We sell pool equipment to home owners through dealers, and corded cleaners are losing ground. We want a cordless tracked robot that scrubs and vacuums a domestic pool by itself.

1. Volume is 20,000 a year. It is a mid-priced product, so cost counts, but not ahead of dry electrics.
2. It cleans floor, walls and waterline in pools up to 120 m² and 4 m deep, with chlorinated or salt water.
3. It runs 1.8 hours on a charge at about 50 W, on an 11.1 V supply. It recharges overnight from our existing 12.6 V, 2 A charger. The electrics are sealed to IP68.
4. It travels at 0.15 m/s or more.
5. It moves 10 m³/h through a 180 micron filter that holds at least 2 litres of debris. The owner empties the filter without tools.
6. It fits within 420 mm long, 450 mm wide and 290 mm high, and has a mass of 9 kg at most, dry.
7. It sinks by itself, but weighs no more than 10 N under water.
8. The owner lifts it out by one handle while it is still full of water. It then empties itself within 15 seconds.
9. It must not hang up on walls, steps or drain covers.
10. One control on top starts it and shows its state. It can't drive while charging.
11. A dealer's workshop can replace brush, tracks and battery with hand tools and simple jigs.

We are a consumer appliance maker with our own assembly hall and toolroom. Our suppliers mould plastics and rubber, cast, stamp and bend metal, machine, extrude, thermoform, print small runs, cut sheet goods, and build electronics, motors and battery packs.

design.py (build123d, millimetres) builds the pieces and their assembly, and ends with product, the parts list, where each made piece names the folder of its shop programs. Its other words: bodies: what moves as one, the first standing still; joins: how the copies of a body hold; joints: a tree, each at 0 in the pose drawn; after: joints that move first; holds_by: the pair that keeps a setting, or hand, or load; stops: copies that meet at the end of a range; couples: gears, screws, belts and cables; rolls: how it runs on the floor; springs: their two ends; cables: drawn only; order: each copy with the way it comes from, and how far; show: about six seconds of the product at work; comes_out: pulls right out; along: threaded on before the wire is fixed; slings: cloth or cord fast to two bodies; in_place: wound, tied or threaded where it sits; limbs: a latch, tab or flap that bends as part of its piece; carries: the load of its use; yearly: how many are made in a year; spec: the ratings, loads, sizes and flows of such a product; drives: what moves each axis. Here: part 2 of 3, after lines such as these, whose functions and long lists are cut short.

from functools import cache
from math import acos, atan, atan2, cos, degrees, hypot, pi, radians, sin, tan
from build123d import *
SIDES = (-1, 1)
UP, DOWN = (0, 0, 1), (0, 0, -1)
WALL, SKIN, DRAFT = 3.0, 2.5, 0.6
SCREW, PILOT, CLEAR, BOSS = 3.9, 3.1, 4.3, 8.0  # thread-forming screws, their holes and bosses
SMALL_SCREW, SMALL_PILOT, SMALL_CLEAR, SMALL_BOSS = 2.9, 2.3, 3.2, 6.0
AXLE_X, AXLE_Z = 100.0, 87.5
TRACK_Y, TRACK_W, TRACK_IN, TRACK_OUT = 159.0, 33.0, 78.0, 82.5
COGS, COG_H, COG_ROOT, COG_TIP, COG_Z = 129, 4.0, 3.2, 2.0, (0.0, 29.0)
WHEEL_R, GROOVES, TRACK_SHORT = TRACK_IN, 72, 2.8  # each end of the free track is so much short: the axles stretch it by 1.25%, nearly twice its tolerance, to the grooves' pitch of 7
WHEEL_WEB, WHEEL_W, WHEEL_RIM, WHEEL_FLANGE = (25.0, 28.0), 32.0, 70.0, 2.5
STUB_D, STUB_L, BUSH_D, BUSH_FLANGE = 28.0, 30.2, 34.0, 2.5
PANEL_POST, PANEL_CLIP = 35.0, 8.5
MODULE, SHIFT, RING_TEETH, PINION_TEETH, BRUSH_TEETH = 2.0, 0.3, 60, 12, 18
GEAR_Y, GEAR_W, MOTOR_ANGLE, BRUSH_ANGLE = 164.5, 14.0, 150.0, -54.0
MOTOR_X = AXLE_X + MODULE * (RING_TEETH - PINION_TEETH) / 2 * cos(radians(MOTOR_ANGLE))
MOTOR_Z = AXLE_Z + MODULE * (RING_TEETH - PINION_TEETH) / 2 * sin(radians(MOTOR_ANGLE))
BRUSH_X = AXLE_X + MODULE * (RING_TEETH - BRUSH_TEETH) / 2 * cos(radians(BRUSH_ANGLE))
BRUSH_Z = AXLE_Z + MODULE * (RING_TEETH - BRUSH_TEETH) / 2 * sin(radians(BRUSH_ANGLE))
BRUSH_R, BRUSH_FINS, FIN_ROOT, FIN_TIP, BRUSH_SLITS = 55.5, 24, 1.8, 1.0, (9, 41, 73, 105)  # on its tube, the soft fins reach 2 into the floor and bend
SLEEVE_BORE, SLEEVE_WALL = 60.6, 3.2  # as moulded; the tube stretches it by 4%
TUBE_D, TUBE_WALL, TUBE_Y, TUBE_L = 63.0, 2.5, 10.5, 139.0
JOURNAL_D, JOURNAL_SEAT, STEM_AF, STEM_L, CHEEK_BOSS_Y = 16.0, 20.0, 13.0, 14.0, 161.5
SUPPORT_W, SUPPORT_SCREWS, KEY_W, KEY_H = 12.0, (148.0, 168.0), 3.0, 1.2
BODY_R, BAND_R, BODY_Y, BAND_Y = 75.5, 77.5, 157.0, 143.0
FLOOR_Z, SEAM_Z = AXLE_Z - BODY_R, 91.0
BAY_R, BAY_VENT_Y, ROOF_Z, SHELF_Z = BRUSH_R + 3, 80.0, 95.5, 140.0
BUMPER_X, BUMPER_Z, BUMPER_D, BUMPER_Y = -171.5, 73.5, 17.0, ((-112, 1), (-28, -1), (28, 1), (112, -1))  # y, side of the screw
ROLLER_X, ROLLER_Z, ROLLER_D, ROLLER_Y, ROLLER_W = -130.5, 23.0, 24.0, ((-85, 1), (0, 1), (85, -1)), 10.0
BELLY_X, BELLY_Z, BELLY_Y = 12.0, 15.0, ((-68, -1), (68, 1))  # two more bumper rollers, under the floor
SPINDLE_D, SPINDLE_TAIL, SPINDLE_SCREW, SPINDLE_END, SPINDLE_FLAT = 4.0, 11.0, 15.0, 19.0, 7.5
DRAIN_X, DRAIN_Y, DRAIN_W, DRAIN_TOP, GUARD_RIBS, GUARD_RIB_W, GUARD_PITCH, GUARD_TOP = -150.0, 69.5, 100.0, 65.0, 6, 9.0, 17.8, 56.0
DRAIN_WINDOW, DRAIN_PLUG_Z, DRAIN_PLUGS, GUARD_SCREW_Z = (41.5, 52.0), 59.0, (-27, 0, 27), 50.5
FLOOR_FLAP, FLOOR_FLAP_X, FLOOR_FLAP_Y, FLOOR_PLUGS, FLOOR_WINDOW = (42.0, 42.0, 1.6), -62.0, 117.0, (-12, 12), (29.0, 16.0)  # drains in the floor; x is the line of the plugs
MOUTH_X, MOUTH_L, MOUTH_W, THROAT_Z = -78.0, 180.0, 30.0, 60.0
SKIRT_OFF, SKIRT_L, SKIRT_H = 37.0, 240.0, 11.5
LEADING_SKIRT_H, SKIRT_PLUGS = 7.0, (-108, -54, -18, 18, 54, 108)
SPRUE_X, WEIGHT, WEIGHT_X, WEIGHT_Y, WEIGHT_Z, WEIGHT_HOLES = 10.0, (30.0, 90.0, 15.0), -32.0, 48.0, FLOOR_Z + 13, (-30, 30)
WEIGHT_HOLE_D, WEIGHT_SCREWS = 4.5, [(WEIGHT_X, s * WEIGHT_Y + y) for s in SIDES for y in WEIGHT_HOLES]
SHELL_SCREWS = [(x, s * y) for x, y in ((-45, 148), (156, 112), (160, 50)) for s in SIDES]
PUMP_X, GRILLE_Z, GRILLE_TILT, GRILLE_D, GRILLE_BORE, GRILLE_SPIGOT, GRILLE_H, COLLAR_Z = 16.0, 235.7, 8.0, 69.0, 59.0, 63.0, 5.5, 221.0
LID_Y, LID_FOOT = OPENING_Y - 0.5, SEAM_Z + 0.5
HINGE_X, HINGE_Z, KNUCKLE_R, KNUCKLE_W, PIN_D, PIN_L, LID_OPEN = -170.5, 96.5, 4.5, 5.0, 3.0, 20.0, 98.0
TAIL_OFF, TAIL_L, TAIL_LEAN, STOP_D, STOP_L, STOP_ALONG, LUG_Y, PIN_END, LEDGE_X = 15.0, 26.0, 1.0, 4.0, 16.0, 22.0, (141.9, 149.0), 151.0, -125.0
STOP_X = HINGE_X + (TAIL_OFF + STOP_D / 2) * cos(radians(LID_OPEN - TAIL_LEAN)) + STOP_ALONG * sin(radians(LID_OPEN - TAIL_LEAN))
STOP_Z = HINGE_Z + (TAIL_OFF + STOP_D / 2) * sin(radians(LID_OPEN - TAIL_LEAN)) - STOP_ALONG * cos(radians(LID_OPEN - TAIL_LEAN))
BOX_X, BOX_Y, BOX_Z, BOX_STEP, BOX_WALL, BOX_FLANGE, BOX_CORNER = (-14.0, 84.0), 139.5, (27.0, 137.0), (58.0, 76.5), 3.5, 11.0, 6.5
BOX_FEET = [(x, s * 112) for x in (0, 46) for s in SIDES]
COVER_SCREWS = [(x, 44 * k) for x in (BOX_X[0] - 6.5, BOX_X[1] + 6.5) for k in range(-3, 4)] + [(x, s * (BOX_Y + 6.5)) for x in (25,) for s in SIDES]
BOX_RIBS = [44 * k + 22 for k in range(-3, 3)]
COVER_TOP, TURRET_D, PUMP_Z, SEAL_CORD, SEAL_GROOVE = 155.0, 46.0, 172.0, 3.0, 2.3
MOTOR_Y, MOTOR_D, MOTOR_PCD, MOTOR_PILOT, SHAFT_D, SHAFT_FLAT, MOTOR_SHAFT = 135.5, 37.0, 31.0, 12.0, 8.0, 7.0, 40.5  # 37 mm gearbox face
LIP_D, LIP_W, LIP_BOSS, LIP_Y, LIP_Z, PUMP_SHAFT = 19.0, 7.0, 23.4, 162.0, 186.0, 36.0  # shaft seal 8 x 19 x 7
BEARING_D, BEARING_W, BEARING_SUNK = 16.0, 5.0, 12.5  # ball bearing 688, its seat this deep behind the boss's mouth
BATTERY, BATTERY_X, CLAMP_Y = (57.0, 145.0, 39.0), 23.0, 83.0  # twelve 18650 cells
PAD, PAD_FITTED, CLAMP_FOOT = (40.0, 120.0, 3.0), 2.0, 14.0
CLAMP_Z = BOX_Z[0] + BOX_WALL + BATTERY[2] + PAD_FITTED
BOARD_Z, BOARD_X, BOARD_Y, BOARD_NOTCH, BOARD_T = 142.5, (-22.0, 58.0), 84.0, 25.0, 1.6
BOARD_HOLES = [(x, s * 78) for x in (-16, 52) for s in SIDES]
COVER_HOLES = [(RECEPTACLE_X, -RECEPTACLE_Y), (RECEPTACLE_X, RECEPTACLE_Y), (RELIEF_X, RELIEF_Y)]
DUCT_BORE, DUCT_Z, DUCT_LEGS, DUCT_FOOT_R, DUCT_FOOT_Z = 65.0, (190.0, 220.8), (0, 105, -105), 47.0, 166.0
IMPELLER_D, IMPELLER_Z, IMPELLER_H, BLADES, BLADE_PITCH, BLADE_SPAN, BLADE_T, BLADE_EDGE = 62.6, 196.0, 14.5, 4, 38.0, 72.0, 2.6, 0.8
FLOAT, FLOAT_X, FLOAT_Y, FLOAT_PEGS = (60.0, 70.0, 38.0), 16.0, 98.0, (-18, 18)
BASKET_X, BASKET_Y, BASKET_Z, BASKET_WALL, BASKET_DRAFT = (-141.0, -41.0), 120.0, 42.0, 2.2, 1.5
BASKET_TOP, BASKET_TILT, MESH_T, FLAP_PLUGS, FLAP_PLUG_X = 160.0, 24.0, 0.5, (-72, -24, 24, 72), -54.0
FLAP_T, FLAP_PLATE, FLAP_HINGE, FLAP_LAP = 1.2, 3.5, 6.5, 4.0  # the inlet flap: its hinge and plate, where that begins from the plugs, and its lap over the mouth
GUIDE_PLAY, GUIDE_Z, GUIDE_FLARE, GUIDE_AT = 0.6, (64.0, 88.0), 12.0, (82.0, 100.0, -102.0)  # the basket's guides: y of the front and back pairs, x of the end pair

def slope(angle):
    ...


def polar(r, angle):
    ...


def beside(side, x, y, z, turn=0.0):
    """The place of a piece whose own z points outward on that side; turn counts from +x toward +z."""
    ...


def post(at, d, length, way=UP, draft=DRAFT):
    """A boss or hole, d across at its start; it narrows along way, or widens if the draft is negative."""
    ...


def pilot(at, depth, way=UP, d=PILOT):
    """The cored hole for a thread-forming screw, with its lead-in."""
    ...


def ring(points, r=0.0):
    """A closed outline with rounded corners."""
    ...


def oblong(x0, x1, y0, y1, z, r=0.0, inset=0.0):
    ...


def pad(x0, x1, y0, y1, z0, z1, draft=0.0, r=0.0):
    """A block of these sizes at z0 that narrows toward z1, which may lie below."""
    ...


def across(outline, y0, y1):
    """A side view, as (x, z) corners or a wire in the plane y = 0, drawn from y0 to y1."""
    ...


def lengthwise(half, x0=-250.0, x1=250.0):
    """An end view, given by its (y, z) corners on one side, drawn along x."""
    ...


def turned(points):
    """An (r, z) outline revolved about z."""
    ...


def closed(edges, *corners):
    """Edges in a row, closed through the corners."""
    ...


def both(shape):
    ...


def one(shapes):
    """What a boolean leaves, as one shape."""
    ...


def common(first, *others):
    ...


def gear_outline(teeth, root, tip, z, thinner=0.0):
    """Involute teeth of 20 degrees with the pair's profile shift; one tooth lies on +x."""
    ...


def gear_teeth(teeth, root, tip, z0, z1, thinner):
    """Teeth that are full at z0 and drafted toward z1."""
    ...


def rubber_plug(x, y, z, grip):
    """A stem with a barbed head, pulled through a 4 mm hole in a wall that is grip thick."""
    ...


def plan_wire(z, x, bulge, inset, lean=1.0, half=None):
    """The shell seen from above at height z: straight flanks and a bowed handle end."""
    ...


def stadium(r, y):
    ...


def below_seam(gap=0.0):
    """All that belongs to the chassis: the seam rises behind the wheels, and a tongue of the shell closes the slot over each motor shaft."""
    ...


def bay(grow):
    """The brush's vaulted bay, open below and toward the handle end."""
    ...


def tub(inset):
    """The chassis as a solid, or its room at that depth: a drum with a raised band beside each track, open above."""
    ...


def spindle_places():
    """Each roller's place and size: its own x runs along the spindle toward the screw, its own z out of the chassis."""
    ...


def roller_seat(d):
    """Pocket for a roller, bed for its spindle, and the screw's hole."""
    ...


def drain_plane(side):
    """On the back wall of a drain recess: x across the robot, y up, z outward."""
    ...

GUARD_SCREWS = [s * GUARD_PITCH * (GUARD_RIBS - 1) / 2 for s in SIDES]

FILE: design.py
def nose_cuts():
    """What the slide at the lid end forms."""
    cuts = [cut.moved(at) for at, d in spindle_places()[:4] for cut in roller_seat(d)]
    for side in SIDES:
        own = [pad(-DRAIN_W / 2, DRAIN_W / 2, 20, DRAIN_TOP, 0, 32, -1)]
        own += [pad(x - 11, x + 11, *DRAIN_WINDOW, -WALL - 1.5, 1) for x in (-25, 0, 25)]
        own += [post((x, DRAIN_PLUG_Z, 1), 4, WALL + 2.5, DOWN, 0) for x in DRAIN_PLUGS] + [post((x, GUARD_SCREW_Z, 1), SMALL_CLEAR, WALL + 2.5, DOWN, 0) for x in GUARD_SCREWS]
        cuts += [cut.moved(drain_plane(side)) for cut in own]
    return cuts


def under_cuts():
    """What is cored from below: roller pockets, throat, screw niches, towers, and the channels behind the side panels' clips."""
    cuts = [cut.moved(at) for at, d in spindle_places()[4:-1] for cut in roller_seat(d)]
    cuts.append(pad(MOUTH_X - MOUTH_W / 2 - 1, MOUTH_X + MOUTH_W / 2 + 1, -MOUTH_L / 2 - 1, MOUTH_L / 2 + 1, 5, THROAT_Z + 1, 1, 6))
    for x, y in SHELL_SCREWS:
        top = SHELF_Z - WALL
        cuts.append(pad(x - 6, x + 6, y * (1 - 5.5 / abs(y)), y * 1.12, top, 5, -DRAFT) if x < 0 else post((x, y, top), 9, top - ROOF_Z + 0.5, DOWN, -DRAFT))
    return cuts + both(clip_channel(0)) + both(roller_relief(0))


def roller_relief(wall):
    """An outer floor roller's pocket runs on to the back wall of the drain recess, and shares that wall."""
    y = ROLLER_Y[-1][0]
    return pad(DRAIN_X + WALL - wall, ROLLER_X, y - 7.2 - wall, y + 7.2 + wall, ROLLER_Z + ROLLER_D / 2 + 1.5 + wall, 5, -1)


def clip_channel(wall):
    """Keeps the window for a side panel's legs apart from the hull, so that no water passes the filter there."""
    top, side = AXLE_Z + 7 + wall, BODY_Y - 3.25 + wall
    return common(pad(-PANEL_CLIP - 2 - wall, PANEL_CLIP + 2 + wall, BODY_Y - 8.6 - wall, BODY_Y, top, 5, -DRAFT), lengthwise([(side + top * slope(DRAFT), 0), (side, top)]))


def floor_holes():
    holes = [post((x, y, SHELF_Z - 4), CLEAR, 5, draft=0) for x, y in SHELL_SCREWS] + [post((x, y, 8), CLEAR, 8, draft=0) for x, y in BOX_FEET]
    holes += [post((MOUTH_X + s * (SKIRT_OFF - 8), y, 8), 4, 10, draft=0) for s in SIDES for y in SKIRT_PLUGS]
    holes += [post((BRUSH_X, s * BAY_VENT_Y, BRUSH_Z + BAY_R - 1), 3, 5, draft=0) for s in SIDES]  # let the air out of the vault
    holes += [pilot((x, y, WEIGHT_Z), 10.5, DOWN) for x, y in WEIGHT_SCREWS]
    drain = [post((0, y, 8), 4, 10, draft=0) for y in FLOOR_PLUGS] + both(pad(-5 - FLOOR_WINDOW[0], -5, 1.3, 1.3 + FLOOR_WINDOW[1], 8, 18, 0, 2))
    holes += [hole.moved(Pos(FLOOR_FLAP_X, s * FLOOR_FLAP_Y)) for s in SIDES for hole in drain]
    return holes + [pilot((x, 0, ROOF_Z), 11) for x in SUPPORT_SCREWS]


def stub():
    """A wheel's stub axle with two keys, a screw boss and its webs; z = 0 is the side wall."""
    with BuildPart() as axle:
        add(post((0, 0, -1), STUB_D, STUB_L + 1))
        add(pad(-STUB_D / 2 - 1.5, STUB_D / 2 + 1.5, -1.6, 1.6, -1, 12, DRAFT))
        add(post((0, 0, 0), STUB_D - 6.2, STUB_L + 1, draft=-DRAFT).moved(Rot(0, 0, 90)), mode=Mode.SUBTRACT)
        add([post((0, 0, -1), BOSS + 0.8, STUB_L + 1), lengthwise([(1.3, -1), (0.95, STUB_L)], -12, 12)])
    return axle.part


def flank_cuts(side):
    """What a side slide forms."""
    out = (0, side, 0)
    cuts = [pilot((x, side * (BODY_Y + STUB_L), AXLE_Z), STUB_L, (0, -side, 0)) for x in (-AXLE_X, AXLE_X)]
    cuts.append(post((BRUSH_X, side * (BODY_Y - 5), BRUSH_Z), JOURNAL_SEAT, 12, out, 0))
    cuts.append(pad(BRUSH_X - KEY_W / 2, BRUSH_X + KEY_W / 2, side * (BODY_Y - 5), side * (BODY_Y + 7), BRUSH_Z, BRUSH_Z + JOURNAL_SEAT / 2 + KEY_H))
    cuts.append(pad(-PANEL_CLIP, PANEL_CLIP, side * (BODY_Y - 5), side * (BODY_Y + 1), AXLE_Z - 5.5, AXLE_Z + 5.5))
    cuts.append(post((HINGE_X, side * (LID_Y - 1), HINGE_Z), PIN_D - 0.04, 25, out, 0))
    cuts.append(post((STOP_X, side * (LID_Y - 1), STOP_Z), STOP_D - 0.04, 25, out, 0))
    return cuts


def basket_guide(length):
    """A rib with a ledge under the basket and a funnel above; x = 0 is the basket's wall at its floor, and the rib runs back from there by length."""
    (z0, z1), wall = GUIDE_Z, lambda z: GUIDE_PLAY + (z - BASKET_Z) * slope(BASKET_DRAFT)
    side = [(-7.5, FLOOR_Z + 1), (-7, BASKET_Z - 0.3), (wall(BASKET_Z), BASKET_Z - 0.3), (wall(z0), z0), (wall(z0) + GUIDE_FLARE, z1), (length, z1), (length + 1, FLOOR_Z + 1)]
    return common(across(side, -3, 3), pad(-20, 60, -0.8, 0.8, z1, FLOOR_Z + 1, -0.55))


def basket_guides():
    front, back, end = GUIDE_AT
    places = [(Pos(BASKET_X[0], front) * Rot(0, 0, 180), 40), (Pos(BASKET_X[1], back), 16), (Pos(end, BASKET_Y) * Rot(0, 0, 90), 40)]
    return [rib for at, length in places for rib in both(basket_guide(length).moved(at))]


@cache
def make_chassis():
    skin = tub(0)
    with BuildPart() as chassis:
        add(skin)
        add(common(Solid.extrude(Face(plan_wire(ROOF_Z + WALL, 177, 2.1, 0)), (0, 0, -WALL)), pad(BRUSH_X, 220, -170, 170, 0, 200)))  # roof of the brush's bay
        add([tub(WALL), bay(0)], mode=Mode.SUBTRACT)
        add(below_seam(), mode=Mode.INTERSECT)
        slot = LIP_BOSS / 2 + 0.2
        add(both(across(closed([Edge.make_three_point_arc((MOTOR_X - slot + 0.1, 0, MOTOR_Z), (MOTOR_X, 0, MOTOR_Z - slot + 0.1), (MOTOR_X + slot - 0.1, 0, MOTOR_Z))], (MOTOR_X + slot + 0.1, 0, 130), (MOTOR_X - slot - 0.1, 0, 130)), 150, 160)), mode=Mode.SUBTRACT)
        housings = []  # walls behind the recesses and pockets
        for side in SIDES:
            housings.append(pad(-180, DRAIN_X + WALL, side * DRAIN_Y - DRAIN_W / 2 - WALL, side * DRAIN_Y + DRAIN_W / 2 + WALL, DRAIN_TOP + WALL, 10, -DRAFT))
        for y, way in BUMPER_Y:
            housings += [pad(-180, BUMPER_X + 12.5, y - 9.8, y + 9.8, BUMPER_Z + 12.2, DRAIN_TOP + 1, -1), pad(-180, BUMPER_X + 4.4, y - way * 13.6, y + way * 21.6, BUMPER_Z + 6.8, 55, -1),
                         pad(-180, BUMPER_X + 11.5, y + way * (SPINDLE_SCREW - 2.8), y + way * (SPINDLE_SCREW + 2.8), BUMPER_Z + 3, DRAIN_TOP + 1, -1)]
        for x, z, r, places in ((ROLLER_X, ROLLER_Z, ROLLER_D / 2, ROLLER_Y), (BELLY_X, BELLY_Z, BUMPER_D / 2 - 1, BELLY_Y)):
            for y, way in places:
                housings += [pad(x - r - 4, x + r + 4, y - 9.8, y + 9.8, z + r + 4, 10, -1), pad(x - 6.6, x + 6.6, y - way * 13.6, y + way * 21.6, z + 4.2, 10, -1),
                             post((x, y + way * SPINDLE_SCREW, z + 11.5), SMALL_BOSS, 10, DOWN, -1)]
        housings.append(pad(MOUTH_X - MOUTH_W / 2 - 2, MOUTH_X + MOUTH_W / 2 + 2, -MOUTH_L / 2 - 2, MOUTH_L / 2 + 2, THROAT_Z, 10, -1, 7))
        for x, y in SHELL_SCREWS:
            housings.append(pad(x - 8.2, x + 8.2, y * (1 - 7.7 / abs(y)), y * 1.12, SHELF_Z, 10, -DRAFT) if x < 0 else post((x, y, SHELF_Z), 13.8, SHELF_Z - ROOF_Z - 1, DOWN, -DRAFT))
        housings += both(clip_channel(2.2)) + both(roller_relief(2.5)) + basket_guides()
        within = one(Solid.extrude(Face(stadium(BODY_R - 1, -BODY_Y + 1)), (0, 2 * BODY_Y - 2, 0)).fuse(pad(120, 200, -140, 140, ROOF_Z, 150)).cut(bay(1)))
        add([common(housing, within) for housing in housings])
        add([common(seat, bay(1)) for seat in (pad(BRUSH_X, SUPPORT_SCREWS[1], -1, 1, ROOF_Z, 120, -DRAFT), post((SUPPORT_SCREWS[0], 0, ROOF_Z), BOSS, 25, draft=-DRAFT))])  # seat of the brush's support
        add([post((SUPPORT_SCREWS[1], 0, ROOF_Z + 1), BOSS, 12)] + [post((x, y, FLOOR_Z + 1), 13.6, 5, draft=2) for x, y in BOX_FEET])
        add([post((x, y, FLOOR_Z + WALL), 9, 4, draft=-5) for x, y in BOX_FEET], mode=Mode.SUBTRACT)
        ribs = [pad(MOUTH_X - 20.4, MOUTH_X + 28.4, y - 1.2, y + 1.2, THROAT_Z - 0.5, FLOOR_Z + 1, -0.55) for y in (-48, 48)]
        ribs += [pad(x - 1.2, x + 1.2, -MOUTH_L / 2 - 7.4, MOUTH_L / 2 + 7.4, THROAT_Z - 0.5, FLOOR_Z + 1, -0.55) for x in (MOUTH_X - 9, MOUTH_X + 9)]
        add([common(rib, pad(MOUTH_X - 17, MOUTH_X + 23, -MOUTH_L / 2 - 2.5, MOUTH_L / 2 + 2.5, THROAT_Z, FLOOR_Z, -30)) for rib in ribs])  # bevelled ribs that centre the basket on the throat
        add(post((SPRUE_X, 0, FLOOR_Z + 0.1), 20, 2.1, DOWN, 60))  # sprue's dimple
        add(post((SPRUE_X, 0, FLOOR_Z + WALL + 0.1), 18, 1.8, DOWN, 60), mode=Mode.SUBTRACT)
        add([post((x, y, WEIGHT_Z), BOSS, WEIGHT_Z - FLOOR_Z - 1, DOWN, -1) for x, y in WEIGHT_SCREWS])
        add(pad(MOUTH_X - SKIRT_OFF, -AXLE_X + 2, -SKIRT_L / 2, SKIRT_L / 2, FLOOR_Z, FLOOR_Z + 2))  # land for the skirt
        lug = across([(HINGE_X - 3.6, 15), (STOP_X + 8, 15), (STOP_X + 6, STOP_Z + 6), (STOP_X - 5, STOP_Z + 6), (HINGE_X + 1.5, HINGE_Z + 4), (HINGE_X - 1.8, HINGE_Z + 4), (HINGE_X - 3.3, HINGE_Z + 2), (HINGE_X - 3.6, 78)], 130, 160)
        room = one(within.fuse(pad(-190, -150, 130, 153, 80, 110)))
        add([web for y in LUG_Y for web in both(common(lug, pad(-190, -130, y - 1.3, y + 1.3, STOP_Z + 7, 14, -0.55), room))])  # two webs a side carry hinge pin and stop pin
        add(across([(HINGE_X - 4.7, SEAM_Z + 0.1), (HINGE_X - 1, SEAM_Z - 2.7), (HINGE_X - 1, SEAM_Z + 0.1)], -LID_Y - 0.4, LID_Y + 0.4), mode=Mode.SUBTRACT)  # room for the lid's edge
        for side in SIDES:
            add([stub().moved(beside(side, x, BODY_Y, AXLE_Z)) for x in (-AXLE_X, AXLE_X)])
            add(post((BRUSH_X, side * (BODY_Y - 1), BRUSH_Z), JOURNAL_SEAT + 6, CHEEK_BOSS_Y - BODY_Y + 1, (0, side, 0), 2))
            add([turned([(3, -1), (4.9, -1), (4.8, 6), (4.3, 7), (3.1, 7)]).moved(beside(side, 0, BODY_Y, AXLE_Z + s * PANEL_POST)) for s in SIDES])
            add(flank_cuts(side), mode=Mode.SUBTRACT)
        add(nose_cuts(), mode=Mode.SUBTRACT)
        add(under_cuts(), mode=Mode.SUBTRACT)
        add(floor_holes(), mode=Mode.SUBTRACT)
    return chassis.part


@cache
def make_trim_weight():
    # Flat bar that lies low, so that the robot sinks on its tracks; its length trims the weight under water
    with BuildPart() as weight:
        with BuildSketch():
            Rectangle(*WEIGHT[:2])
            with Locations(*((0, y) for y in WEIGHT_HOLES)):
                Circle(WEIGHT_HOLE_D / 2, mode=Mode.SUBTRACT)
        extrude(amount=WEIGHT[2])
    return weight.part


def roller(d):
    r, w = d / 2, ROLLER_W / 2
    with BuildPart() as wheel:
        with BuildSketch(Plane.XZ) as section:
            half = [(SPINDLE_D / 2 + 0.2, 6.5), (4.3, 6.5), (4.4, 1.2), (r - 2.2, 1.2), (r - 2.1, w), (r - 0.25, w)]
            Polygon(*[(x, -z) for x, z in half], (r, 0), *half[::-1], (SPINDLE_D / 2 + 0.12, 0), align=None)
            fillet([v for v in section.vertices() if (v.X > r - 0.5 and abs(v.Y) > 1) or (v.X > 4 and abs(v.Y) > 6)], 1.3)
        revolve(axis=Axis.Z)
        with PolarLocations(0, 3):
            add([pad(3.5, r - 1.8, -0.7, 0.7, 0, s * (w - 0.4), 1) for s in SIDES])
    return wheel.part


@cache
def make_bumper_roller():
    return roller(BUMPER_D)


@cache
def make_floor_roller():
    return roller(ROLLER_D)


@cache
def make_spindle():
    """Wire with one end flattened and pierced for its screw."""
    d, flat = SPINDLE_D, SPINDLE_END - SPINDLE_FLAT
    with BuildPart() as spindle:
        with BuildSketch(Plane.YZ.offset(-SPINDLE_TAIL)):
            Circle(d / 2)
        extrude(amount=SPINDLE_TAIL + flat - 1.2 * d)
        with BuildSketch(Plane.YZ.offset(flat - 1.2 * d)):
            Circle(d / 2)
        with BuildSketch(Plane.YZ.offset(flat)):
            Rectangle(1.96 * d, 0.4 * d)
        loft()
        add(pad(flat, SPINDLE_END, -0.98 * d, 0.98 * d, -0.2 * d, 0.2 * d))
        with Locations((SPINDLE_SCREW, 0)):
            Hole(1.5)
    return spindle.part


def drum(inset):
    """The chassis's round end, in the frame of a drain recess."""
    return post((-60, AXLE_Z, DRAIN_X + AXLE_X), 2 * (BODY_R - inset), 120, (1, 0, 0), 0)


GUARD_X = [GUARD_PITCH * (k - (GUARD_RIBS - 1) / 2) for k in range(GUARD_RIBS)]
GUARD_GAP = 7.0  # lets the flap open by 20 degrees


@cache
def make_drain_guard():
    """A comb of hollow ribs that stands off the drain flap on its two end ribs."""
    half = GUARD_RIB_W / 2
    with BuildPart() as guard:
        add(common(pad(GUARD_X[0] - half, GUARD_X[-1] + half, 42, DRAIN_TOP - 0.5, GUARD_GAP, GUARD_GAP + 1.8), drum(0)))
        rib = common(pad(-half, half, 30, GUARD_TOP, GUARD_GAP, 25, 1), drum(0))
        rib = rib.fillet(1.2, [e for e in rib.edges() if (e @ 0.5).Z > GUARD_GAP + 1])
        with Locations(*((x, 0) for x in GUARD_X)):
            add(rib)
        add([common(pad(x - half + 1.8, x + half - 1.8, 30, GUARD_TOP - 1.8, GUARD_GAP - 1, 25, 1), drum(1.8)) for x in GUARD_X[1:-1]], mode=Mode.SUBTRACT)
        add([common(pad(x - half + 1.8, x + half - 1.8, 30, GUARD_SCREW_Z - 3.7, GUARD_GAP - 1, 25, 1), drum(1.8)) for x in GUARD_SCREWS], mode=Mode.SUBTRACT)
        add([post((x, GUARD_SCREW_Z, GUARD_GAP + 0.5), SMALL_BOSS + 1, GUARD_GAP + 0.5, DOWN, 1) for x in GUARD_SCREWS])
        add([pilot((x, GUARD_SCREW_Z, 0), 13, UP, SMALL_PILOT) for x in GUARD_SCREWS], mode=Mode.SUBTRACT)
    return guard.part


@cache
def make_drain_flap():
    """Hangs by three plugs; suction shuts it and the water inside opens it."""
    with BuildPart() as flap:
        with BuildSketch():
            with Locations((0, (DRAIN_WINDOW[0] - 3 + DRAIN_TOP - 1.5) / 2)):
                RectangleRounded(79, DRAIN_TOP + 1.5 - DRAIN_WINDOW[0], 2)
        extrude(amount=1.2)
        add([rubber_plug(x, -DRAIN_PLUG_Z, 0, WALL + 0.1).moved(Rot(180, 0, 0)) for x in DRAIN_PLUGS])
    return flap.part


@cache
def make_floor_flap():
    """Lies under two windows in the floor and empties the hull as the robot is lifted. z = 0 is the floor, x = 0 the line of the plugs."""
    with BuildPart() as flap:
        with BuildSketch():
            with Locations((5 - FLOOR_FLAP[0] / 2, 0)):
                RectangleRounded(*FLOOR_FLAP[:2], 3)
        extrude(amount=-FLOOR_FLAP[2])
        add([rubber_plug(0, y, 0, WALL + 0.1) for y in FLOOR_PLUGS])
    return flap.part


def skirt(high):
    """A slit rubber blade that narrows the gap round the mouth; z = 0 is the chassis's floor."""
    half = SKIRT_L / 2
    with BuildPart() as strip:
        add(pad(0, 13, -half, half, -2.2, 0))
        add([pad(0, 1.5, -half, half, -high, 0), *both(pad(0, 13, half - 1.5, half, -LEADING_SKIRT_H, 0))])
        add([pad(-1, 2, y - w / 2, y + w / 2, -high - 1, -3.5) for y, w in ((-81.5, 1.2), (-41, 3), (0, 1.2), (41, 3), (81.5, 1.2))], mode=Mode.SUBTRACT)
        add([rubber_plug(8, y, 0, WALL + 0.1) for y in SKIRT_PLUGS])
    return strip.part


@cache
def make_trailing_skirt():
    return skirt(SKIRT_H)


@cache
def make_leading_skirt():
    # Leaves 5 above the floor, where the dirt is drawn in
    return skirt(LEADING_SKIRT_H)

# ---------------------------------------------------------------- drive
RING_TIP, RING_ROOT, RING_OUT, RING_Z = 58.8, MODULE * (RING_TEETH / 2 + 1.25 + SHIFT), 65.6, 4.0
BARB_W = 12.0
HUB_Z = BODY_Y + BUSH_FLANGE + 0.3 - TRACK_Y


def wheel_windows():
    def window(z, grow):
        with BuildSketch(Plane.XY.offset(z)) as sketch:
            with Locations((41, 0)):
                RectangleRounded(28 + grow, 36 + grow, 12)
        return sketch.sketch.face().outer_wire()
    return [Solid.make_loft([window(WHEEL_WEB[0] - 0.5, 0), window(WHEEL_WEB[1] + 0.5, 0.2)], True).moved(Rot(0, 0, 45 + 90 * k)) for k in range(4)]


def wheel(geared):
    """z = 0 is the track's inner edge. The rim is grooved for the track's cogs up to a flange that keeps them on, and ends in a spigot with four barbs for the cap."""
    (web0, web1), lean, root, bore, flange = WHEEL_WEB, slope(DRAFT), WHEEL_R - COG_H - 0.4, BUSH_D / 2 + 0.25, WHEEL_W - WHEEL_FLANGE
    flank = lambda z, less, low: ring([(root - 0.6, -2.0 + less, z), (WHEEL_R - 0.05 - low, -1.45 + less, z), (WHEEL_R - 0.05 - low, 1.45 - less, z), (root - 0.6, 2.0 - less, z)])
    with BuildPart() as part:
        with BuildSketch(Plane.XZ):
            Polygon((WHEEL_RIM, 0), (root - 0.8, 0), (root - 0.32, 1), (root, flange), (WHEEL_R, flange), (WHEEL_R, WHEEL_W), (71.65, WHEEL_W),
                    (71.55, WHEEL_W + 5), (WHEEL_RIM, WHEEL_W + 5), (WHEEL_RIM - 0.3, web1), (bore - 27 * lean, web1), (bore, HUB_Z + 0.5), (bore + 0.5, HUB_Z), (bore + 2.7, HUB_Z), (bore + 3, web0), (WHEEL_RIM - web0 * lean, web0), align=None)
        revolve(axis=Axis.Z)
        with PolarLocations(0, GROOVES, 180 / GROOVES):
            add(Solid.make_loft([flank(0.5, 0.8, 1.3), flank(2.5, 27 * lean, 27 * lean), flank(flange + 0.1, 0, 0)], True))
        with PolarLocations(0, 4):
            add([pad(24, WHEEL_RIM + 0.5, y - 1, y + 1, web1 - 0.1, web1 + 5, 1) for y in (-5, 5)])
            add(common(turned([(71, WHEEL_W + 1.9), (72.3, WHEEL_W + 1.9), (72.3, WHEEL_W + 2.6), (71.5, WHEEL_W + 4.8), (71, WHEEL_W + 4.8)]), pad(60, 80, -BARB_W / 2, BARB_W / 2, 0, 50)))
        if geared:
            gaps = Solid.make_loft([gear_outline(RING_TEETH, RING_TIP + 0.25, RING_ROOT + 0.25, RING_Z, -0.62), gear_outline(RING_TEETH, RING_TIP, RING_ROOT, web0, -0.1)], True)
            add(one(post((0, 0, web0), 2 * RING_OUT + 0.5, web0 - RING_Z, DOWN).cut(gaps)))
        else:
            with PolarLocations(0, 4):
                add(pad(bore + 2, WHEEL_RIM + 0.5, -1.2, 1.2, web0 + 0.1, 10, DRAFT))
        add([*wheel_windows(), pad(-root - 0.1, -WHEEL_R - 1, -1.45, 1.45, flange - 1, WHEEL_W + 1)], mode=Mode.SUBTRACT)  # the flange's notch takes a blade to prise the cap off
    return part.part


@cache
def make_drive_wheel():
    return wheel(True)


@cache
def make_idler_wheel():
    return wheel(False)


@cache
def make_wheel_bushing():
    lean, top = slope(DRAFT), STUB_L + 0.1
    with BuildPart() as bushing:
        with BuildSketch(Plane.XZ):
            r, bore = BUSH_D / 2, STUB_D / 2 + 0.06
            Polygon((bore + 0.5, 0), (21, 0), (21, BUSH_FLANGE), (r, BUSH_FLANGE), (r - 27 * lean, top - 0.6), (r - 0.9, top), (bore - top * lean, top), (bore, 0.5), align=None)
        revolve(axis=Axis.Z)
        add(pad(-STUB_D / 2 - 1.7, STUB_D / 2 + 1.7, -1.7, 1.7, -0.1, 12.5, DRAFT), mode=Mode.SUBTRACT)  # keyways
    return bushing.part


@cache
def make_wheel_disc():
    """Its spigot enters the stub and straddles the webs there."""
    with BuildPart() as disc:
        with BuildSketch(Plane.XZ):
            Polygon((CLEAR / 2, 0), (8.6, 0), (8.7, -4), (10.4, -4), (11, -3.3), (11.05, 0), (20, 0), (20, 0.3), (22, 0.3), (22, 2.2), (21.2, WALL), (CLEAR / 2, WALL), align=None)
        revolve(axis=Axis.Z)
        add(pad(-13, 13, -1.15, 1.15, 0, -4.1, -1), mode=Mode.SUBTRACT)
    return disc.part


def flatted(z0, z1, play=0.0):
    """The motors' 8 mm shaft with its flat, or with play, a drafted bore for it."""
    draft = -0.55 if play else 0
    return common(post((0, 0, z1), SHAFT_D + play, z1 - z0, DOWN, draft), pad(-9, SHAFT_FLAT - SHAFT_D / 2 + play / 2, -9, 9, z1, z0, draft))


def spur(teeth):
    pitch = MODULE * teeth / 2
    return gear_teeth(teeth, pitch - (1.25 - SHIFT) * MODULE, pitch + (1 + SHIFT) * MODULE - 0.1, 0, GEAR_W, 0.1)


@cache
def make_pinion():
    with BuildPart() as pinion:
        add(spur(PINION_TEETH))
        add([flatted(0, GEAR_W - 2.5, 0.06), post((0, 0, 0), CLEAR, GEAR_W, draft=0), post((0, 0, 0), SHAFT_D + 1.2, 0.6, draft=45)], mode=Mode.SUBTRACT)
        add(turned([(6.1, -1), (8.3, -1), (8.1, GEAR_W - 2.5), (6.3, GEAR_W - 2.5)]), mode=Mode.SUBTRACT)
    return pinion.part


def hexagon(af, z0, z1):
    corners = lambda z, af: ring([(*polar(af / 2 / cos(pi / 6), 60 * k), z) for k in range(6)])
    return Solid.make_loft([corners(z0, af), corners(z1, af - 2 * abs(z1 - z0) * slope(DRAFT))], True)

PLUG_Y, VENTS, VENT_D, VENT_R = TUBE_Y + TUBE_L, 6, 8.0, 20.0
JOURNAL_L = GEAR_Y - PLUG_Y - SKIN


@cache
def make_brush_gear():
    """Gear, journal and hexagon stem in one."""
    foot = -JOURNAL_L - STEM_L
    with BuildPart() as gear:
        add(spur(BRUSH_TEETH))
        add([post((0, 0, 0), JOURNAL_D, JOURNAL_L, DOWN), hexagon(STEM_AF, -JOURNAL_L, foot)])
        add(turned([(0, foot - 1), (CLEAR / 2, foot - 1), (CLEAR / 2, foot + SKIN), (4.2, foot + SKIN), (4.4, -JOURNAL_L + 2), (5.2, -JOURNAL_L + 2), (5.4, GEAR_W), (0, GEAR_W)]), mode=Mode.SUBTRACT)
        add(turned([(7.9, 2.6), (13.4, 2.6), (13.6, GEAR_W + 1), (7.7, GEAR_W + 1)]), mode=Mode.SUBTRACT)
    return gear.part


@cache
def make_brush_bushing():
    """Keyed in its seat, and shut in between that seat and the shoulder of plug or gear."""
    with BuildPart() as bushing:
        with BuildSketch(Plane.XZ):
            bore, r = JOURNAL_D / 2 + 0.2, JOURNAL_SEAT / 2 - 0.06
            Polygon((bore - 0.04, -5.8), (r - 0.4, -5.8), (r - 0.06, -5.2), (r, 0), (13, 0), (13, 1.7), (bore + 0.5, 1.7), (bore + 0.04, 1.2), align=None)
        revolve(axis=Axis.Z)
        add(pad(r - 0.5, r + KEY_H - 0.1, -KEY_W / 2 + 0.15, KEY_W / 2 - 0.15, 0, -4, 1))
    return bushing.part


def plug_rim():
    """Flange and spigot of a brush plug; z = 0 is the tube's end, and the spigot points down."""
    r = TUBE_D / 2 - TUBE_WALL - 0.03
    return [(r - 2.3, 0), (r - 2.15, -12), (r - 0.8, -12), (r - 0.12, -11), (r, 0), (TUBE_D / 2 + 2.5, 0), (TUBE_D / 2 + 2.5, SKIN)]


@cache
def make_idle_plug():
    with BuildPart() as plug:
        with BuildSketch(Plane.XZ):
            r, tip = JOURNAL_D / 2, TUBE_Y - 0.6
            Polygon(*plug_rim(), (r, SKIN), (r - 0.1, tip - 0.6), (r - 0.7, tip), (0, tip), (0, tip - 2.2), (r - 2.5, tip - 2.2), (r - 2.3, 0), align=None)
        revolve(axis=Axis.Z)
        with PolarLocations(VENT_R, VENTS):
            Hole(VENT_D / 2)
    return plug.part


@cache
def make_drive_plug():
    """Takes the gear's hexagon. The vents in both plugs let the tube fill and drain."""
    floor = SKIN - STEM_L
    with BuildPart() as plug:
        with BuildSketch(Plane.XZ):
            Polygon(*plug_rim(), (0, SKIN), (0, floor - 14), (BOSS / 2 - 0.2, floor - 14), (BOSS / 2, floor - SKIN), (9.2, floor - SKIN), (9.4, 0), align=None)
        revolve(axis=Axis.Z)
        with PolarLocations(VENT_R, VENTS):
            Hole(VENT_D / 2)
        add([hexagon(STEM_AF + 0.16, SKIN, floor), pilot((0, 0, floor), 12, DOWN), post((0, 0, SKIN), 15.9, 0.6, DOWN, 45)], mode=Mode.SUBTRACT)
    return plug.part


@cache
def make_brush_tube():
    with BuildPart() as tube:
        with BuildSketch():
            Circle(TUBE_D / 2)
            Circle(TUBE_D / 2 - TUBE_WALL, mode=Mode.SUBTRACT)
        extrude(amount=TUBE_L)
    return tube.part


@cache
def make_brush_sleeve():
    """Drawn free; the tube carries its fins outward to the brush's radius."""
    root, tip = SLEEVE_BORE / 2 + SLEEVE_WALL, BRUSH_R - (TUBE_D - SLEEVE_BORE) / 2
    with BuildPart() as sleeve:
        with BuildSketch():
            Circle(root)
            with PolarLocations(0, BRUSH_FINS):
                Polygon((root - 1, -FIN_ROOT / 2), (tip, -FIN_TIP / 2), (tip, FIN_TIP / 2), (root - 1, FIN_ROOT / 2), align=None)
            Circle(SLEEVE_BORE / 2, mode=Mode.SUBTRACT)
        extrude(amount=TUBE_L)
        slit = turned([(tip - 9, -0.75), (tip + 1, -0.75), (tip + 1, 0.75), (tip - 9, 0.75)])
        add([slit.moved(Pos(0, 0, z)) for z in BRUSH_SLITS], mode=Mode.SUBTRACT)
    return sleeve.part


def support_holes():
    return [post((x - BRUSH_X, ROOF_Z - BRUSH_Z + 1, 0), CLEAR, 5, (0, -1, 0), 0) for x in SUPPORT_SCREWS]


@cache
def make_brush_support():
    """Hangs from the bay's roof between the two brush halves; z is the brush's axis."""
    top, end, w = ROOF_Z - BRUSH_Z, SUPPORT_SCREWS[1] - BRUSH_X + 6, SUPPORT_W / 2
    with BuildPart() as support:
        with BuildSketch(Plane.XY.offset(-1.5)):
            Polygon((-11, 0), (11, 0), (16, top - 1), (1, top - 1), align=None)
        extrude(amount=3)
        for s in SIDES:
            add([post((0, 0, 0), JOURNAL_SEAT + 6, w, (0, 0, s), 1), pad(0, end, top - WALL - 0.1, top, 0, s * w, DRAFT)])
            add([pad(-1.3, 1.3, 11, top + 1, 0, s * (w - 0.5), 1).moved(Pos(x, -1.5) * Rot(0, 0, turn)) for x, turn in ((-10.5, -14), (10.5, -6))])
        add([*(post((0, 0, 0), JOURNAL_SEAT, w, (0, 0, s), -0.55) for s in SIDES), *(pad(-KEY_W / 2, KEY_W / 2, 0, JOURNAL_SEAT / 2 + KEY_H, s * 1.6, s * w, -1) for s in SIDES), *support_holes()], mode=Mode.SUBTRACT)
    return support.part


# ---------------------------------------------------------------- sealed motor unit
def box_plan(z, grow):
    return oblong(*BOX_X, -BOX_Y, BOX_Y, z, BOX_CORNER, -grow)


def box_band(z0, z1, grow0, grow1):
    return Solid.make_loft([box_plan(z0, grow0), box_plan(z1, grow1)], True)


def box_body(inset):
    """The box slopes back over the brush's bay."""
    (z0, z1), (x, z) = BOX_Z, BOX_STEP
    body = box_band(z0 + inset, z1 + inset, -inset - (z1 - z0) * slope(DRAFT), -inset)
    return one(body.cut(across([(x - inset - 1, 0), (x - inset, z + inset * 0.4), (x + 50 - inset, z + 50 + inset * 0.4), (x + 50, 0)], -160, 160)))


def motor_holes(length):
    """Pilot and screw holes of a motor's face, with a seat for an O-ring under each head; z = 0 is that face."""
    spots = [polar(MOTOR_PCD / 2, 45 + 90 * k) for k in range(4)]
    return ([post((0, 0, -1), MOTOR_PILOT + 0.1, length + 2, draft=0)] + [post((*at, -1), 3.2, length + 2, draft=0) for at in spots] + [post((*at, length - 0.8), 5.36, 2, draft=0) for at in spots])


def lip_boss(z0, z1, bearing=False):
    """The housing of a shaft seal, from the wall at z0 to its mouth at z1, and behind the seal, of a ball bearing."""
    r, seat = LIP_D / 2, BEARING_D / 2 - 0.02
    behind = [(seat + 0.4, z1 - LIP_W), (seat, z1 - LIP_W - 0.5), (seat, z1 - BEARING_SUNK), (7.4, z1 - BEARING_SUNK), (7.3, z0 - 0.5)] if bearing else [(r - 1.4, z1 - LIP_W), (r - 1.6, z0 - 0.5)]
    return turned([(LIP_BOSS / 2 + 0.1, z0 - 0.5), (LIP_BOSS / 2 - 0.12, z1), (r + 0.4, z1), (r - 0.03, z1 - 0.6), (r - 0.03, z1 - LIP_W), *behind])


def seal_ring(z0, z1, inner, outer):
    return one(box_band(z0, z1, outer, outer).cut(box_band(z0 - 1, z1 + 1, inner, inner)))


MOTOR_WALL, SEAL_LINE, FLANGE_T = 4.5, 0.2, 4.4


@cache
def make_motor_box():
    (z0, z1), floor = BOX_Z, BOX_Z[0] + BOX_WALL
    with BuildPart() as box:
        add([box_body(0), box_band(z1 - FLANGE_T, z1, BOX_FLANGE - 0.1, BOX_FLANGE)])
        wedge = across([(BOX_X[0] - BOX_FLANGE + 0.5, z1 - 1), (BOX_X[0] + 2, z1 - 1), (BOX_X[0] + 2, z0 + 1), (BOX_X[0] - 1, z0 + 1)], -BOX_Y, BOX_Y)
        add([common(wedge, pad(-40, 0, y - 1.8, y + 1.8, z1, z0, 0.55)) for y in BOX_RIBS])  # stiffen the long wall against the water
        add(box_body(BOX_WALL), mode=Mode.SUBTRACT)
        add(seal_ring(z1 - SEAL_GROOVE, z1 + 1, SEAL_LINE - 2, SEAL_LINE + 2), mode=Mode.SUBTRACT)
        add([post((x, y, z1 - 1), BOSS - 0.4, 12, DOWN, 1) for x, y in COVER_SCREWS] + [post((x, y, z0 + 1), 9, z0 + 1 - FLOOR_Z - WALL, DOWN, 1) for x, y in BOX_FEET])
        add([pilot((x, y, z1), 13, DOWN) for x, y in COVER_SCREWS] + [pilot((x, y, FLOOR_Z + WALL), 12.5) for x, y in BOX_FEET], mode=Mode.SUBTRACT)
        for side in SIDES:
            face = beside(side, MOTOR_X, MOTOR_Y, MOTOR_Z)
            add([pad(MOTOR_X + x - 2.6, MOTOR_X + x + 2.6, side * MOTOR_Y, side * (MOTOR_Y + 2), MOTOR_Z - 21, MOTOR_Z + 14) for x in (-11, 11)])  # lands under the screws set the motor square
            add([post((0, 0, 2), MOTOR_D + 2, MOTOR_WALL - 2, draft=2).moved(face), lip_boss(MOTOR_WALL, LIP_Y - MOTOR_Y, True).moved(face)])
            add([hole.moved(face) for hole in motor_holes(MOTOR_WALL)], mode=Mode.SUBTRACT)
            add(pad(BOX_X[0] + 2, BOX_STEP[0] - 2, side * (BATTERY[1] / 2 + 0.3), side * (BATTERY[1] / 2 + 2.8), floor - 1, floor + 25, DRAFT))  # battery's pocket
            add([pad(x0, x1, side * 48, side * 50.4, floor - 1, floor + 8, DRAFT) for x0, x1 in ((BOX_X[0] + 2.5, BATTERY_X - BATTERY[0] / 2 - 0.5), (BATTERY_X + BATTERY[0] / 2 + 0.5, BOX_STEP[0] - 2))])  # low, where the walls don't bow
            add(post((BATTERY_X, side * CLAMP_Y, CLAMP_Z - CLAMP_FOOT), BOSS, CLAMP_Z - CLAMP_FOOT - floor + 1, DOWN, -DRAFT))
            add(pilot((BATTERY_X, side * CLAMP_Y, CLAMP_Z - CLAMP_FOOT), CLAMP_Z - CLAMP_FOOT - floor - 1, DOWN), mode=Mode.SUBTRACT)
    return box.part


@cache
def make_cover_seal():
    """A ring of 3 mm section, drawn free; the cover squeezes it by 23%."""
    with BuildPart() as seal:
        with BuildSketch(Plane((BOX_X[0] - SEAL_LINE, 0, SEAL_GROOVE / 2), (1, 0, 0), (0, -1, 0))):
            Circle(SEAL_CORD / 2)
        sweep(path=box_plan(SEAL_GROOVE / 2, SEAL_LINE))
    return seal.part


def cover_body(inset):
    z, top = BOX_Z[1], PUMP_Z + MOTOR_WALL * (not inset)
    return one(box_band(z - inset, COVER_TOP - inset, -0.5 - inset, -1.3 - inset).fuse(post((PUMP_X, 0, top), TURRET_D + 2 * (WALL - inset) - 0.8, top - COVER_TOP + 5, DOWN, -1)))


def duct_feet():
    return [(PUMP_X + polar(DUCT_FOOT_R, turn)[0], polar(DUCT_FOOT_R, turn)[1]) for turn in DUCT_LEGS]


@cache
def make_box_cover():
    z, ceiling, face = BOX_Z[1], COVER_TOP - WALL, Pos(PUMP_X, 0, PUMP_Z)
    with BuildPart() as cover:
        add([cover_body(0), box_band(z, z + BOX_WALL, BOX_FLANGE, BOX_FLANGE - 0.1)])
        add(cover_body(WALL), mode=Mode.SUBTRACT)
        add(lip_boss(MOTOR_WALL, LIP_Z - PUMP_Z).moved(face))
        add([hole.moved(face) for hole in motor_holes(MOTOR_WALL)], mode=Mode.SUBTRACT)
        add([post((x, y, z - 1), CLEAR, 6, draft=0) for x, y in COVER_SCREWS] + [post((x, y, ceiling - 1), 12.2, 5, draft=0) for x, y in COVER_HOLES], mode=Mode.SUBTRACT)
        add([post((PUMP_X + x, y, BOARD_Z), SMALL_BOSS, ceiling - BOARD_Z + 1, draft=-1) for x, y in BOARD_HOLES] + [post((x, y, DUCT_FOOT_Z), BOSS, DUCT_FOOT_Z - COVER_TOP + 1, DOWN, -1) for x, y in duct_feet()])
        add([pilot((PUMP_X + x, y, BOARD_Z), 9.5, UP, SMALL_PILOT) for x, y in BOARD_HOLES] + [pilot((x, y, DUCT_FOOT_Z), 11.3, DOWN) for x, y in duct_feet()], mode=Mode.SUBTRACT)
        add([turned([(2.4, -1), (4.2, -1), (4, 17), (3.4, 18), (2.6, 18)]).moved(Pos(FLOAT_X, s * FLOAT_Y + y, COVER_TOP)) for s in SIDES for y in FLOAT_PEGS])
    return cover.part


@cache
def make_battery_clamp():
    """z = 0 is the pad's top; two sunk feet reach the box's bosses."""
    with BuildPart() as clamp:
        add(pad(-22, 22, -CLAMP_Y - 9, CLAMP_Y + 9, 0, SKIN, 1, 6))
        add([pad(x - 1, x + 1, -CLAMP_Y - 6, CLAMP_Y + 6, SKIN - 0.1, SKIN + 6, 1) for x in (-11, 11)])
        add([post((0, s * CLAMP_Y, 0.1), 14.4, CLAMP_FOOT + 0.1, DOWN, 2) for s in SIDES])
        add([post((0, s * CLAMP_Y, SKIN), 10, CLAMP_FOOT, DOWN, 2) for s in SIDES] + [post((0, s * CLAMP_Y, 0), CLEAR, CLAMP_FOOT + 1, DOWN, 0) for s in SIDES], mode=Mode.SUBTRACT)
    return clamp.part


@cache
def make_battery_pad():
    """Drawn free; squeezed by a third, it takes up the pack's tolerance."""
    with BuildPart() as sheet:
        with BuildSketch():
            Rectangle(*PAD[:2])
        extrude(amount=PAD[2])
    return sheet.part


@cache
def make_main_board():
    """Notched round the pump motor, whose axis is its origin."""
    with BuildPart() as board:
        with BuildSketch():
            with Locations((sum(BOARD_X) / 2, 0)):
                Rectangle(BOARD_X[1] - BOARD_X[0], 2 * BOARD_Y)
            Circle(BOARD_NOTCH, mode=Mode.SUBTRACT)
            Rectangle(30, 2 * BOARD_NOTCH, align=(Align.MAX, Align.CENTER), mode=Mode.SUBTRACT)
            with Locations(*BOARD_HOLES):
                Circle(SMALL_CLEAR / 2, mode=Mode.SUBTRACT)
        extrude(amount=BOARD_T)
    return board.part


def blade(low, high, span=BLADE_SPAN, r0=6.0, r1=IMPELLER_D / 2, edge=1.0):
    """A helical sheet from low to high about its middle, which thins to that share at both edges; turned anticlockwise from above, it lifts the water."""
    def section(turn):
        z, share = IMPELLER_H / 2 - BLADE_PITCH * turn / 360, 1 - (1 - edge) * (2 * turn / span) ** 2
        return ring([(*polar(r, turn), z + dz * share) for r, dz in ((r0, low), (r1, low), (r1 - 0.05, high), (r0, high))])
    return Solid.make_loft([section(span * (k / 6 - 0.5)) for k in range(7)])


@cache
def make_impeller():
    with BuildPart() as impeller:
        with BuildSketch(Plane.XZ):
            Polygon((0, 0), (7.2, 0), (7.35, IMPELLER_H / 2), (7.2, IMPELLER_H - 1), (6.2, IMPELLER_H), (0, IMPELLER_H), align=None)
        revolve(axis=Axis.Z)
        with PolarLocations(0, BLADES):
            add(blade(-BLADE_T / 2, BLADE_T / 2, edge=BLADE_EDGE / BLADE_T))
        add([flatted(0, IMPELLER_H - 2.5, 0.06), post((0, 0, 0), CLEAR, IMPELLER_H, draft=0), post((0, 0, 0), SHAFT_D + 1.2, 0.6, draft=45)], mode=Mode.SUBTRACT)
    return impeller.part


def inside_leg():
    """The room between a leg of the duct and its axis."""
    r, top = DUCT_BORE / 2, DUCT_Z[0] - DUCT_FOOT_Z
    return across([(r - 3, -1), (r + 6.3, -1), (r + 5.5, top), (r - 3, top)], -12, 12)


@cache
def make_duct():
    """A bell-mouthed tube on three legs; z = 0 is the top of the cover's bosses."""
    z0, z1, r = DUCT_Z[0] - DUCT_FOOT_Z, DUCT_Z[1] - DUCT_FOOT_Z, DUCT_BORE / 2
    with BuildPart() as duct:
        with BuildSketch(Plane.XZ):
            Polygon((r + 3.6, z0), (r + 5.4, z0), (r + 5.3, z0 + 1.8), (r + 3.6, z0 + 3.6), (r + 2.7, z0 + 7), (r + 2.4, z1), (r, z1), (r + 0.28, z0 + 6), (r + 1.3, z0 + 2.3), align=None)
        revolve(axis=Axis.Z)
        gusset = across([(r + 3.8, 0), (DUCT_FOOT_R + 5.8, 0), (r + 7, z0 + 8), (r + 1.5, z0 + 8), (r + 2.8, z0 + 1.5), (r + 3.8, z0)], -9, 9)
        leg = [pad(r + 4, DUCT_FOOT_R + 6, -7.5, 7.5, 0, SKIN, 1)] + [common(pad(r, DUCT_FOOT_R + 7, y - 1.4, y + 1.4, 0.1, z0 + 8, DRAFT), gusset) for y in (-5.9, 5.9)]
        with Locations(*(Rot(0, 0, turn) for turn in DUCT_LEGS)):
            add([one(part.cut(inside_leg())) for part in leg])
        add([post((x - PUMP_X, y, -1), CLEAR, 5, draft=0) for x, y in duct_feet()], mode=Mode.SUBTRACT)
    return duct.part


@cache
def make_float():
    # A rigid closed-cell foam that bears 4 m of water, unlike the soft foam of the battery's pad
    with BuildPart() as block:
        add(pad(-FLOAT[0] / 2, FLOAT[0] / 2, -FLOAT[1] / 2, FLOAT[1] / 2, 0, FLOAT[2], 1.5, 6))
        fillet(block.edges().group_by(Axis.Z)[-1], 3)
        add([post((0, y, 0), 8, 19, draft=1) for y in FLOAT_PEGS], mode=Mode.SUBTRACT)
    return block.part


# ---------------------------------------------------------------- filter
BASKET_MID = sum(BASKET_X) / 2
BASKET_CATCH, CATCH_DROP, CATCH_BARB, CATCH_UNDERCUT, APRON, FIN_H = 10.0, 16.0, 2.6, 12.0, 2.0, 23.0
RIM_Y = BASKET_Y + APRON + (BASKET_TOP - BASKET_Z) * slope(BASKET_DRAFT)


def basket_rim():
    """The basket's tilted mouth."""
    return Plane((BASKET_MID, 0, BASKET_TOP)).rotated((0, -BASKET_TILT, 0))


def basket_body(inset, z0=BASKET_Z):
    return Solid.make_loft([oblong(*BASKET_X, -BASKET_Y, BASKET_Y, z, 6, inset - (z - BASKET_Z) * slope(BASKET_DRAFT)) for z in (z0 + max(inset, 0), 200)], True)


def under_rim(z=0.0):
    return pad(-120, 120, -160, 160, -220, z).moved(basket_rim().location)


def basket_hump(inset):
    """The channel in the basket's floor that sits on the chassis's throat."""
    return pad(MOUTH_X - 21 - inset, MOUTH_X + 29 + inset, -MOUTH_L / 2 - 8 - inset, MOUTH_L / 2 + 8 + inset, THROAT_Z + inset, BASKET_Z - 1 + inset, -2, 3 + inset)


def wall_plane(turn):
    """On the inside of a basket's wall, at the floor: x along the wall, y up it, z outward."""
    out = Vector(*polar(1, turn), 0)
    reach = BASKET_Y if turn % 180 else BASKET_X[1] - BASKET_MID
    return Plane(Vector(BASKET_MID, 0, BASKET_Z) + out * (reach - BASKET_WALL), Vector(UP).cross(out), out - Vector(UP) * slope(BASKET_DRAFT))


def mesh_outline(turn, margin=0.0):
    """The corners of a wall's mesh, in that wall's plane."""
    half = (BASKET_X[1] - BASKET_MID if turn % 180 else BASKET_Y) - 7 - margin
    rise = lambda u: (-u * sin(radians(turn)) if turn % 180 else cos(radians(turn)) * (BASKET_X[1] - BASKET_MID)) * slope(BASKET_TILT)
    return [(-half, 5 + margin), (half, 5 + margin), *((u, BASKET_TOP - BASKET_Z - (CATCH_DROP + 2 if turn % 180 else 10) - margin + rise(u)) for u in (half, -half))]


def wall_windows(turn):
    """The openings of a wall, between its bars."""
    corners, columns = mesh_outline(turn, 4), 2 if turn % 180 else 4
    half, middle = corners[1][0], (corners[2][1] + corners[3][1]) / 4 + 4
    bars = [pad(-half - 1, half + 1, middle - 2.5, middle + 2.5, -2, 6)] + [pad(u - 2.5, u + 2.5, 0, 200, -2, 6) for u in (half * (2 * k / columns - 1) for k in range(1, columns))]
    panes = Face(ring([(u, v, MESH_T) for u, v in corners])).cut(*bars).faces()
    return one([Solid.extrude(pane.moved(wall_plane(turn).location), (*polar(3, turn), 0)) for pane in panes])


def mesh(corners):
    """Woven 180 micron cloth."""
    with BuildPart() as cloth:
        with BuildSketch():
            Polygon(*corners, align=None)
        extrude(amount=MESH_T)
    return cloth.part


@cache
def make_front_mesh():
    return mesh(mesh_outline(180))


@cache
def make_back_mesh():
    return mesh(mesh_outline(0))


@cache
def make_end_mesh():
    return mesh(mesh_outline(90))


TOP_MESH = (47.0, 110.0)


@cache
def make_top_mesh():
    return mesh([(x * TOP_MESH[0], y * TOP_MESH[1]) for x, y in ((-1, -1), (1, -1), (1, 1), (-1, 1))])


def wall_meshes():
    """Each wall's mesh, with its place."""
    return [(wall_plane(180).location, make_front_mesh()), (wall_plane(0).location, make_back_mesh()), (wall_plane(90).location, make_end_mesh()),
            (wall_plane(270).location * Pos(0, 0, MESH_T) * Rot(0, 180, 0), make_end_mesh())]


def basket_holes():
    return [pad(MOUTH_X - MOUTH_W / 2, MOUTH_X + MOUTH_W / 2, -MOUTH_L / 2, MOUTH_L / 2, THROAT_Z - 1, THROAT_Z + 4, 0, 6)] + [post((FLAP_PLUG_X, y, THROAT_Z - 1), 4, 5, draft=0) for y in FLAP_PLUGS]


def catch_z(y):
    """The holding face of the basket lid's catches, in the frame of the rim: it is undercut, so that the load draws them in."""
    return -CATCH_DROP + (RIM_Y - y) * slope(CATCH_UNDERCUT)


def under_catches():
    return lengthwise([(RIM_Y - 10, catch_z(RIM_Y - 10)), (RIM_Y + 5, catch_z(RIM_Y + 5)), (RIM_Y + 5, -100)], -100, 100).moved(basket_rim().location)


@cache
def make_basket():
    with BuildPart() as basket:
        add(common(basket_body(0), under_rim()))
        add(one(common(basket_body(-APRON), under_rim()).cut(under_rim(-SKIN))))  # rim
        add(one(common(basket_body(-APRON), under_rim(), pad(BASKET_MID - 12, BASKET_MID + 20, -150, 150, 190, 130, 1)).cut(under_catches())))  # aprons for the lid's catches
        add(one(basket_body(BASKET_WALL).cut(basket_hump(BASKET_WALL))), mode=Mode.SUBTRACT)
        add([basket_hump(0), *basket_holes()], mode=Mode.SUBTRACT)
        add([wall_windows(turn) for turn in (0, 90, 180, 270)], mode=Mode.SUBTRACT)
        add([cloth.moved(at) for at, cloth in wall_meshes()], mode=Mode.SUBTRACT)
    return basket.part


@cache
def make_inlet_flap():
    """Held along one edge by four plugs; the flow lifts it on its thin hinge. Its plate bridges the mouth, and bears the water in the hull as the robot is lifted. z = 0 is its underside, x = 0 the line of the plugs."""
    tip, half = MOUTH_X - MOUTH_W / 2 - FLAP_LAP - FLAP_PLUG_X, MOUTH_L / 2 + FLAP_LAP
    with BuildPart() as flap:
        add([pad(tip, 5, -half, half, 0, FLAP_T, 0, 4), pad(tip, -FLAP_HINGE, -half, half, 0, FLAP_PLATE, 0, 4)])
        add([rubber_plug(0, y, 0, BASKET_WALL + 0.1).moved(Rot(180, 0, 0)) for y in FLAP_PLUGS])
    return flap.part


def basket_lid_windows():
    spans = [(-TOP_MESH[1] + 4 + 54.25 * k, -TOP_MESH[1] + 53.25 + 54.25 * k) for k in range(4)]
    return [pad(s * 6, s * (TOP_MESH[0] - 4), y0, y1, MESH_T, 4) for s in SIDES for y0, y1 in spans]


@cache
def make_basket_lid():
    """A mesh frame with a spigot, two springy catches with finger tabs, and a fin to lift by. The shut lid's ribs bear on its front and back edges."""
    x, y = (BASKET_X[1] - BASKET_MID + (BASKET_TOP - BASKET_Z) * slope(BASKET_DRAFT)) / cos(radians(BASKET_TILT)), RIM_Y + 0.5
    tip, z = y - CATCH_BARB, catch_z(y) - 0.15
    with BuildPart() as lid:
        add(pad(-x - 1.5, x + 2.5, -y, y, 0, BASKET_WALL, 1, 7))
        spigot = common(pad(-x + 3.6, x - 4.6, -y + 4, y - 4, 0.1, -4, 2, 10), basket_body(BASKET_WALL + 0.3).moved(basket_rim().location.inverse()))
        add(one(spigot.cut(pad(-x + 5.4, x - 6.4, -y + 7.2, y - 7.2, 1, -5, -1, 8))))
        add(common(across([(-1.3, 2), (1.3, 2), (1.05, FIN_H), (-1.05, FIN_H)], -y, y), lengthwise([(y - 5, 0), (y - 8, 6), (42, 11), (30, FIN_H + 1)])))
        section = ((y, 1), (y + 2.3, 1), (y + 1.5, z - 9), (y + 0.3, z - 9), (y - 0.1, z - 4.5), (tip, catch_z(tip) - 1), (tip, catch_z(tip) - 0.15), (y - 0.18, catch_z(y - 0.18) - 0.15))
        hook = Solid.extrude(Face(ring([(-BASKET_CATCH, v, w) for v, w in section])), (2 * BASKET_CATCH, 0, 0))
        add(both(pad(-BASKET_CATCH - 8, BASKET_CATCH + 8, y - 7.5, y + 2.8, 0, 4, 1)))  # stiff roots
        add(basket_lid_windows() + [make_top_mesh()] + both(pad(-BASKET_CATCH - 0.6, BASKET_CATCH + 0.6, tip - 0.5, y - 0.02, -1, 10, -DRAFT)), mode=Mode.SUBTRACT)
        add(both(common(hook, pad(-BASKET_CATCH, BASKET_CATCH, y - 5, y + 5, 1, z - 10, DRAFT))))
    return lid.part


# ---------------------------------------------------------------- bought parts
def pan_head(d, head, high, length, point):
    with BuildPart() as screw:
        with BuildSketch(Plane.XZ):
            Polygon((0, -length), (d * (0.1 if point else 0.39), -length), (d / 2, -length + d * (0.8 if point else 0.12)), (d / 2, 0), (head / 2, 0), (head / 2, high * 0.55), (head * 0.32, high), (0, high), align=None)
        revolve(axis=Axis.Z)
        add([pad(-a, a, -b, b, high, high * 0.4, 8) for a, b in ((d * 0.5, d * 0.13), (d * 0.13, d * 0.5))], mode=Mode.SUBTRACT)
    return screw.part


def tapping(d, length):
    return pan_head(d, round(1.9 * d, 1), 0.83 * d, length, True)


def flanged_screw():
    """ISO 7380-2, M3 x 10."""
    return one(turned([(0, -10), (1.15, -10), (1.5, -9.6), (1.5, 0), (3.45, 0), (3.45, 0.7), (2.6, 0.7), (1.4, 1.65), (0, 1.65)]).cut(hexagon(2, 1.7, 0.6)))


def grooved_pin(d, length):
    return turned([(0, 0), (d / 2 - 0.3, 0), (d / 2, 0.3), (d / 2, length - 0.3), (d / 2 - 0.3, length), (0, length)])


def thin_nut(d, af, high):
    with BuildPart() as nut:
        with BuildSketch():
            RegularPolygon(af / 2, 6, major_radius=False)
            Circle(d / 2, mode=Mode.SUBTRACT)
        extrude(amount=high)
    return nut.part


def o_ring(bore, cord):
    return Solid.make_torus((bore + cord) / 2, cord / 2)


def lip_seal():
    """Twin lips on the shaft, open toward the water; z = 0 is its seat. Its rubber case is 0.2 over size."""
    r, shaft = LIP_D / 2 + 0.1, SHAFT_D / 2
    return turned([(shaft, 0.6), (shaft + 1.5, 0), (r, 0), (r, LIP_W), (r - 1.5, LIP_W), (r - 1.8, 2.5), (shaft + 2, 2.5), (shaft + 1.6, LIP_W - 0.6), (shaft, LIP_W - 1), (shaft, LIP_W - 1.8), (shaft + 0.6, 3.5), (shaft, 1.4)])
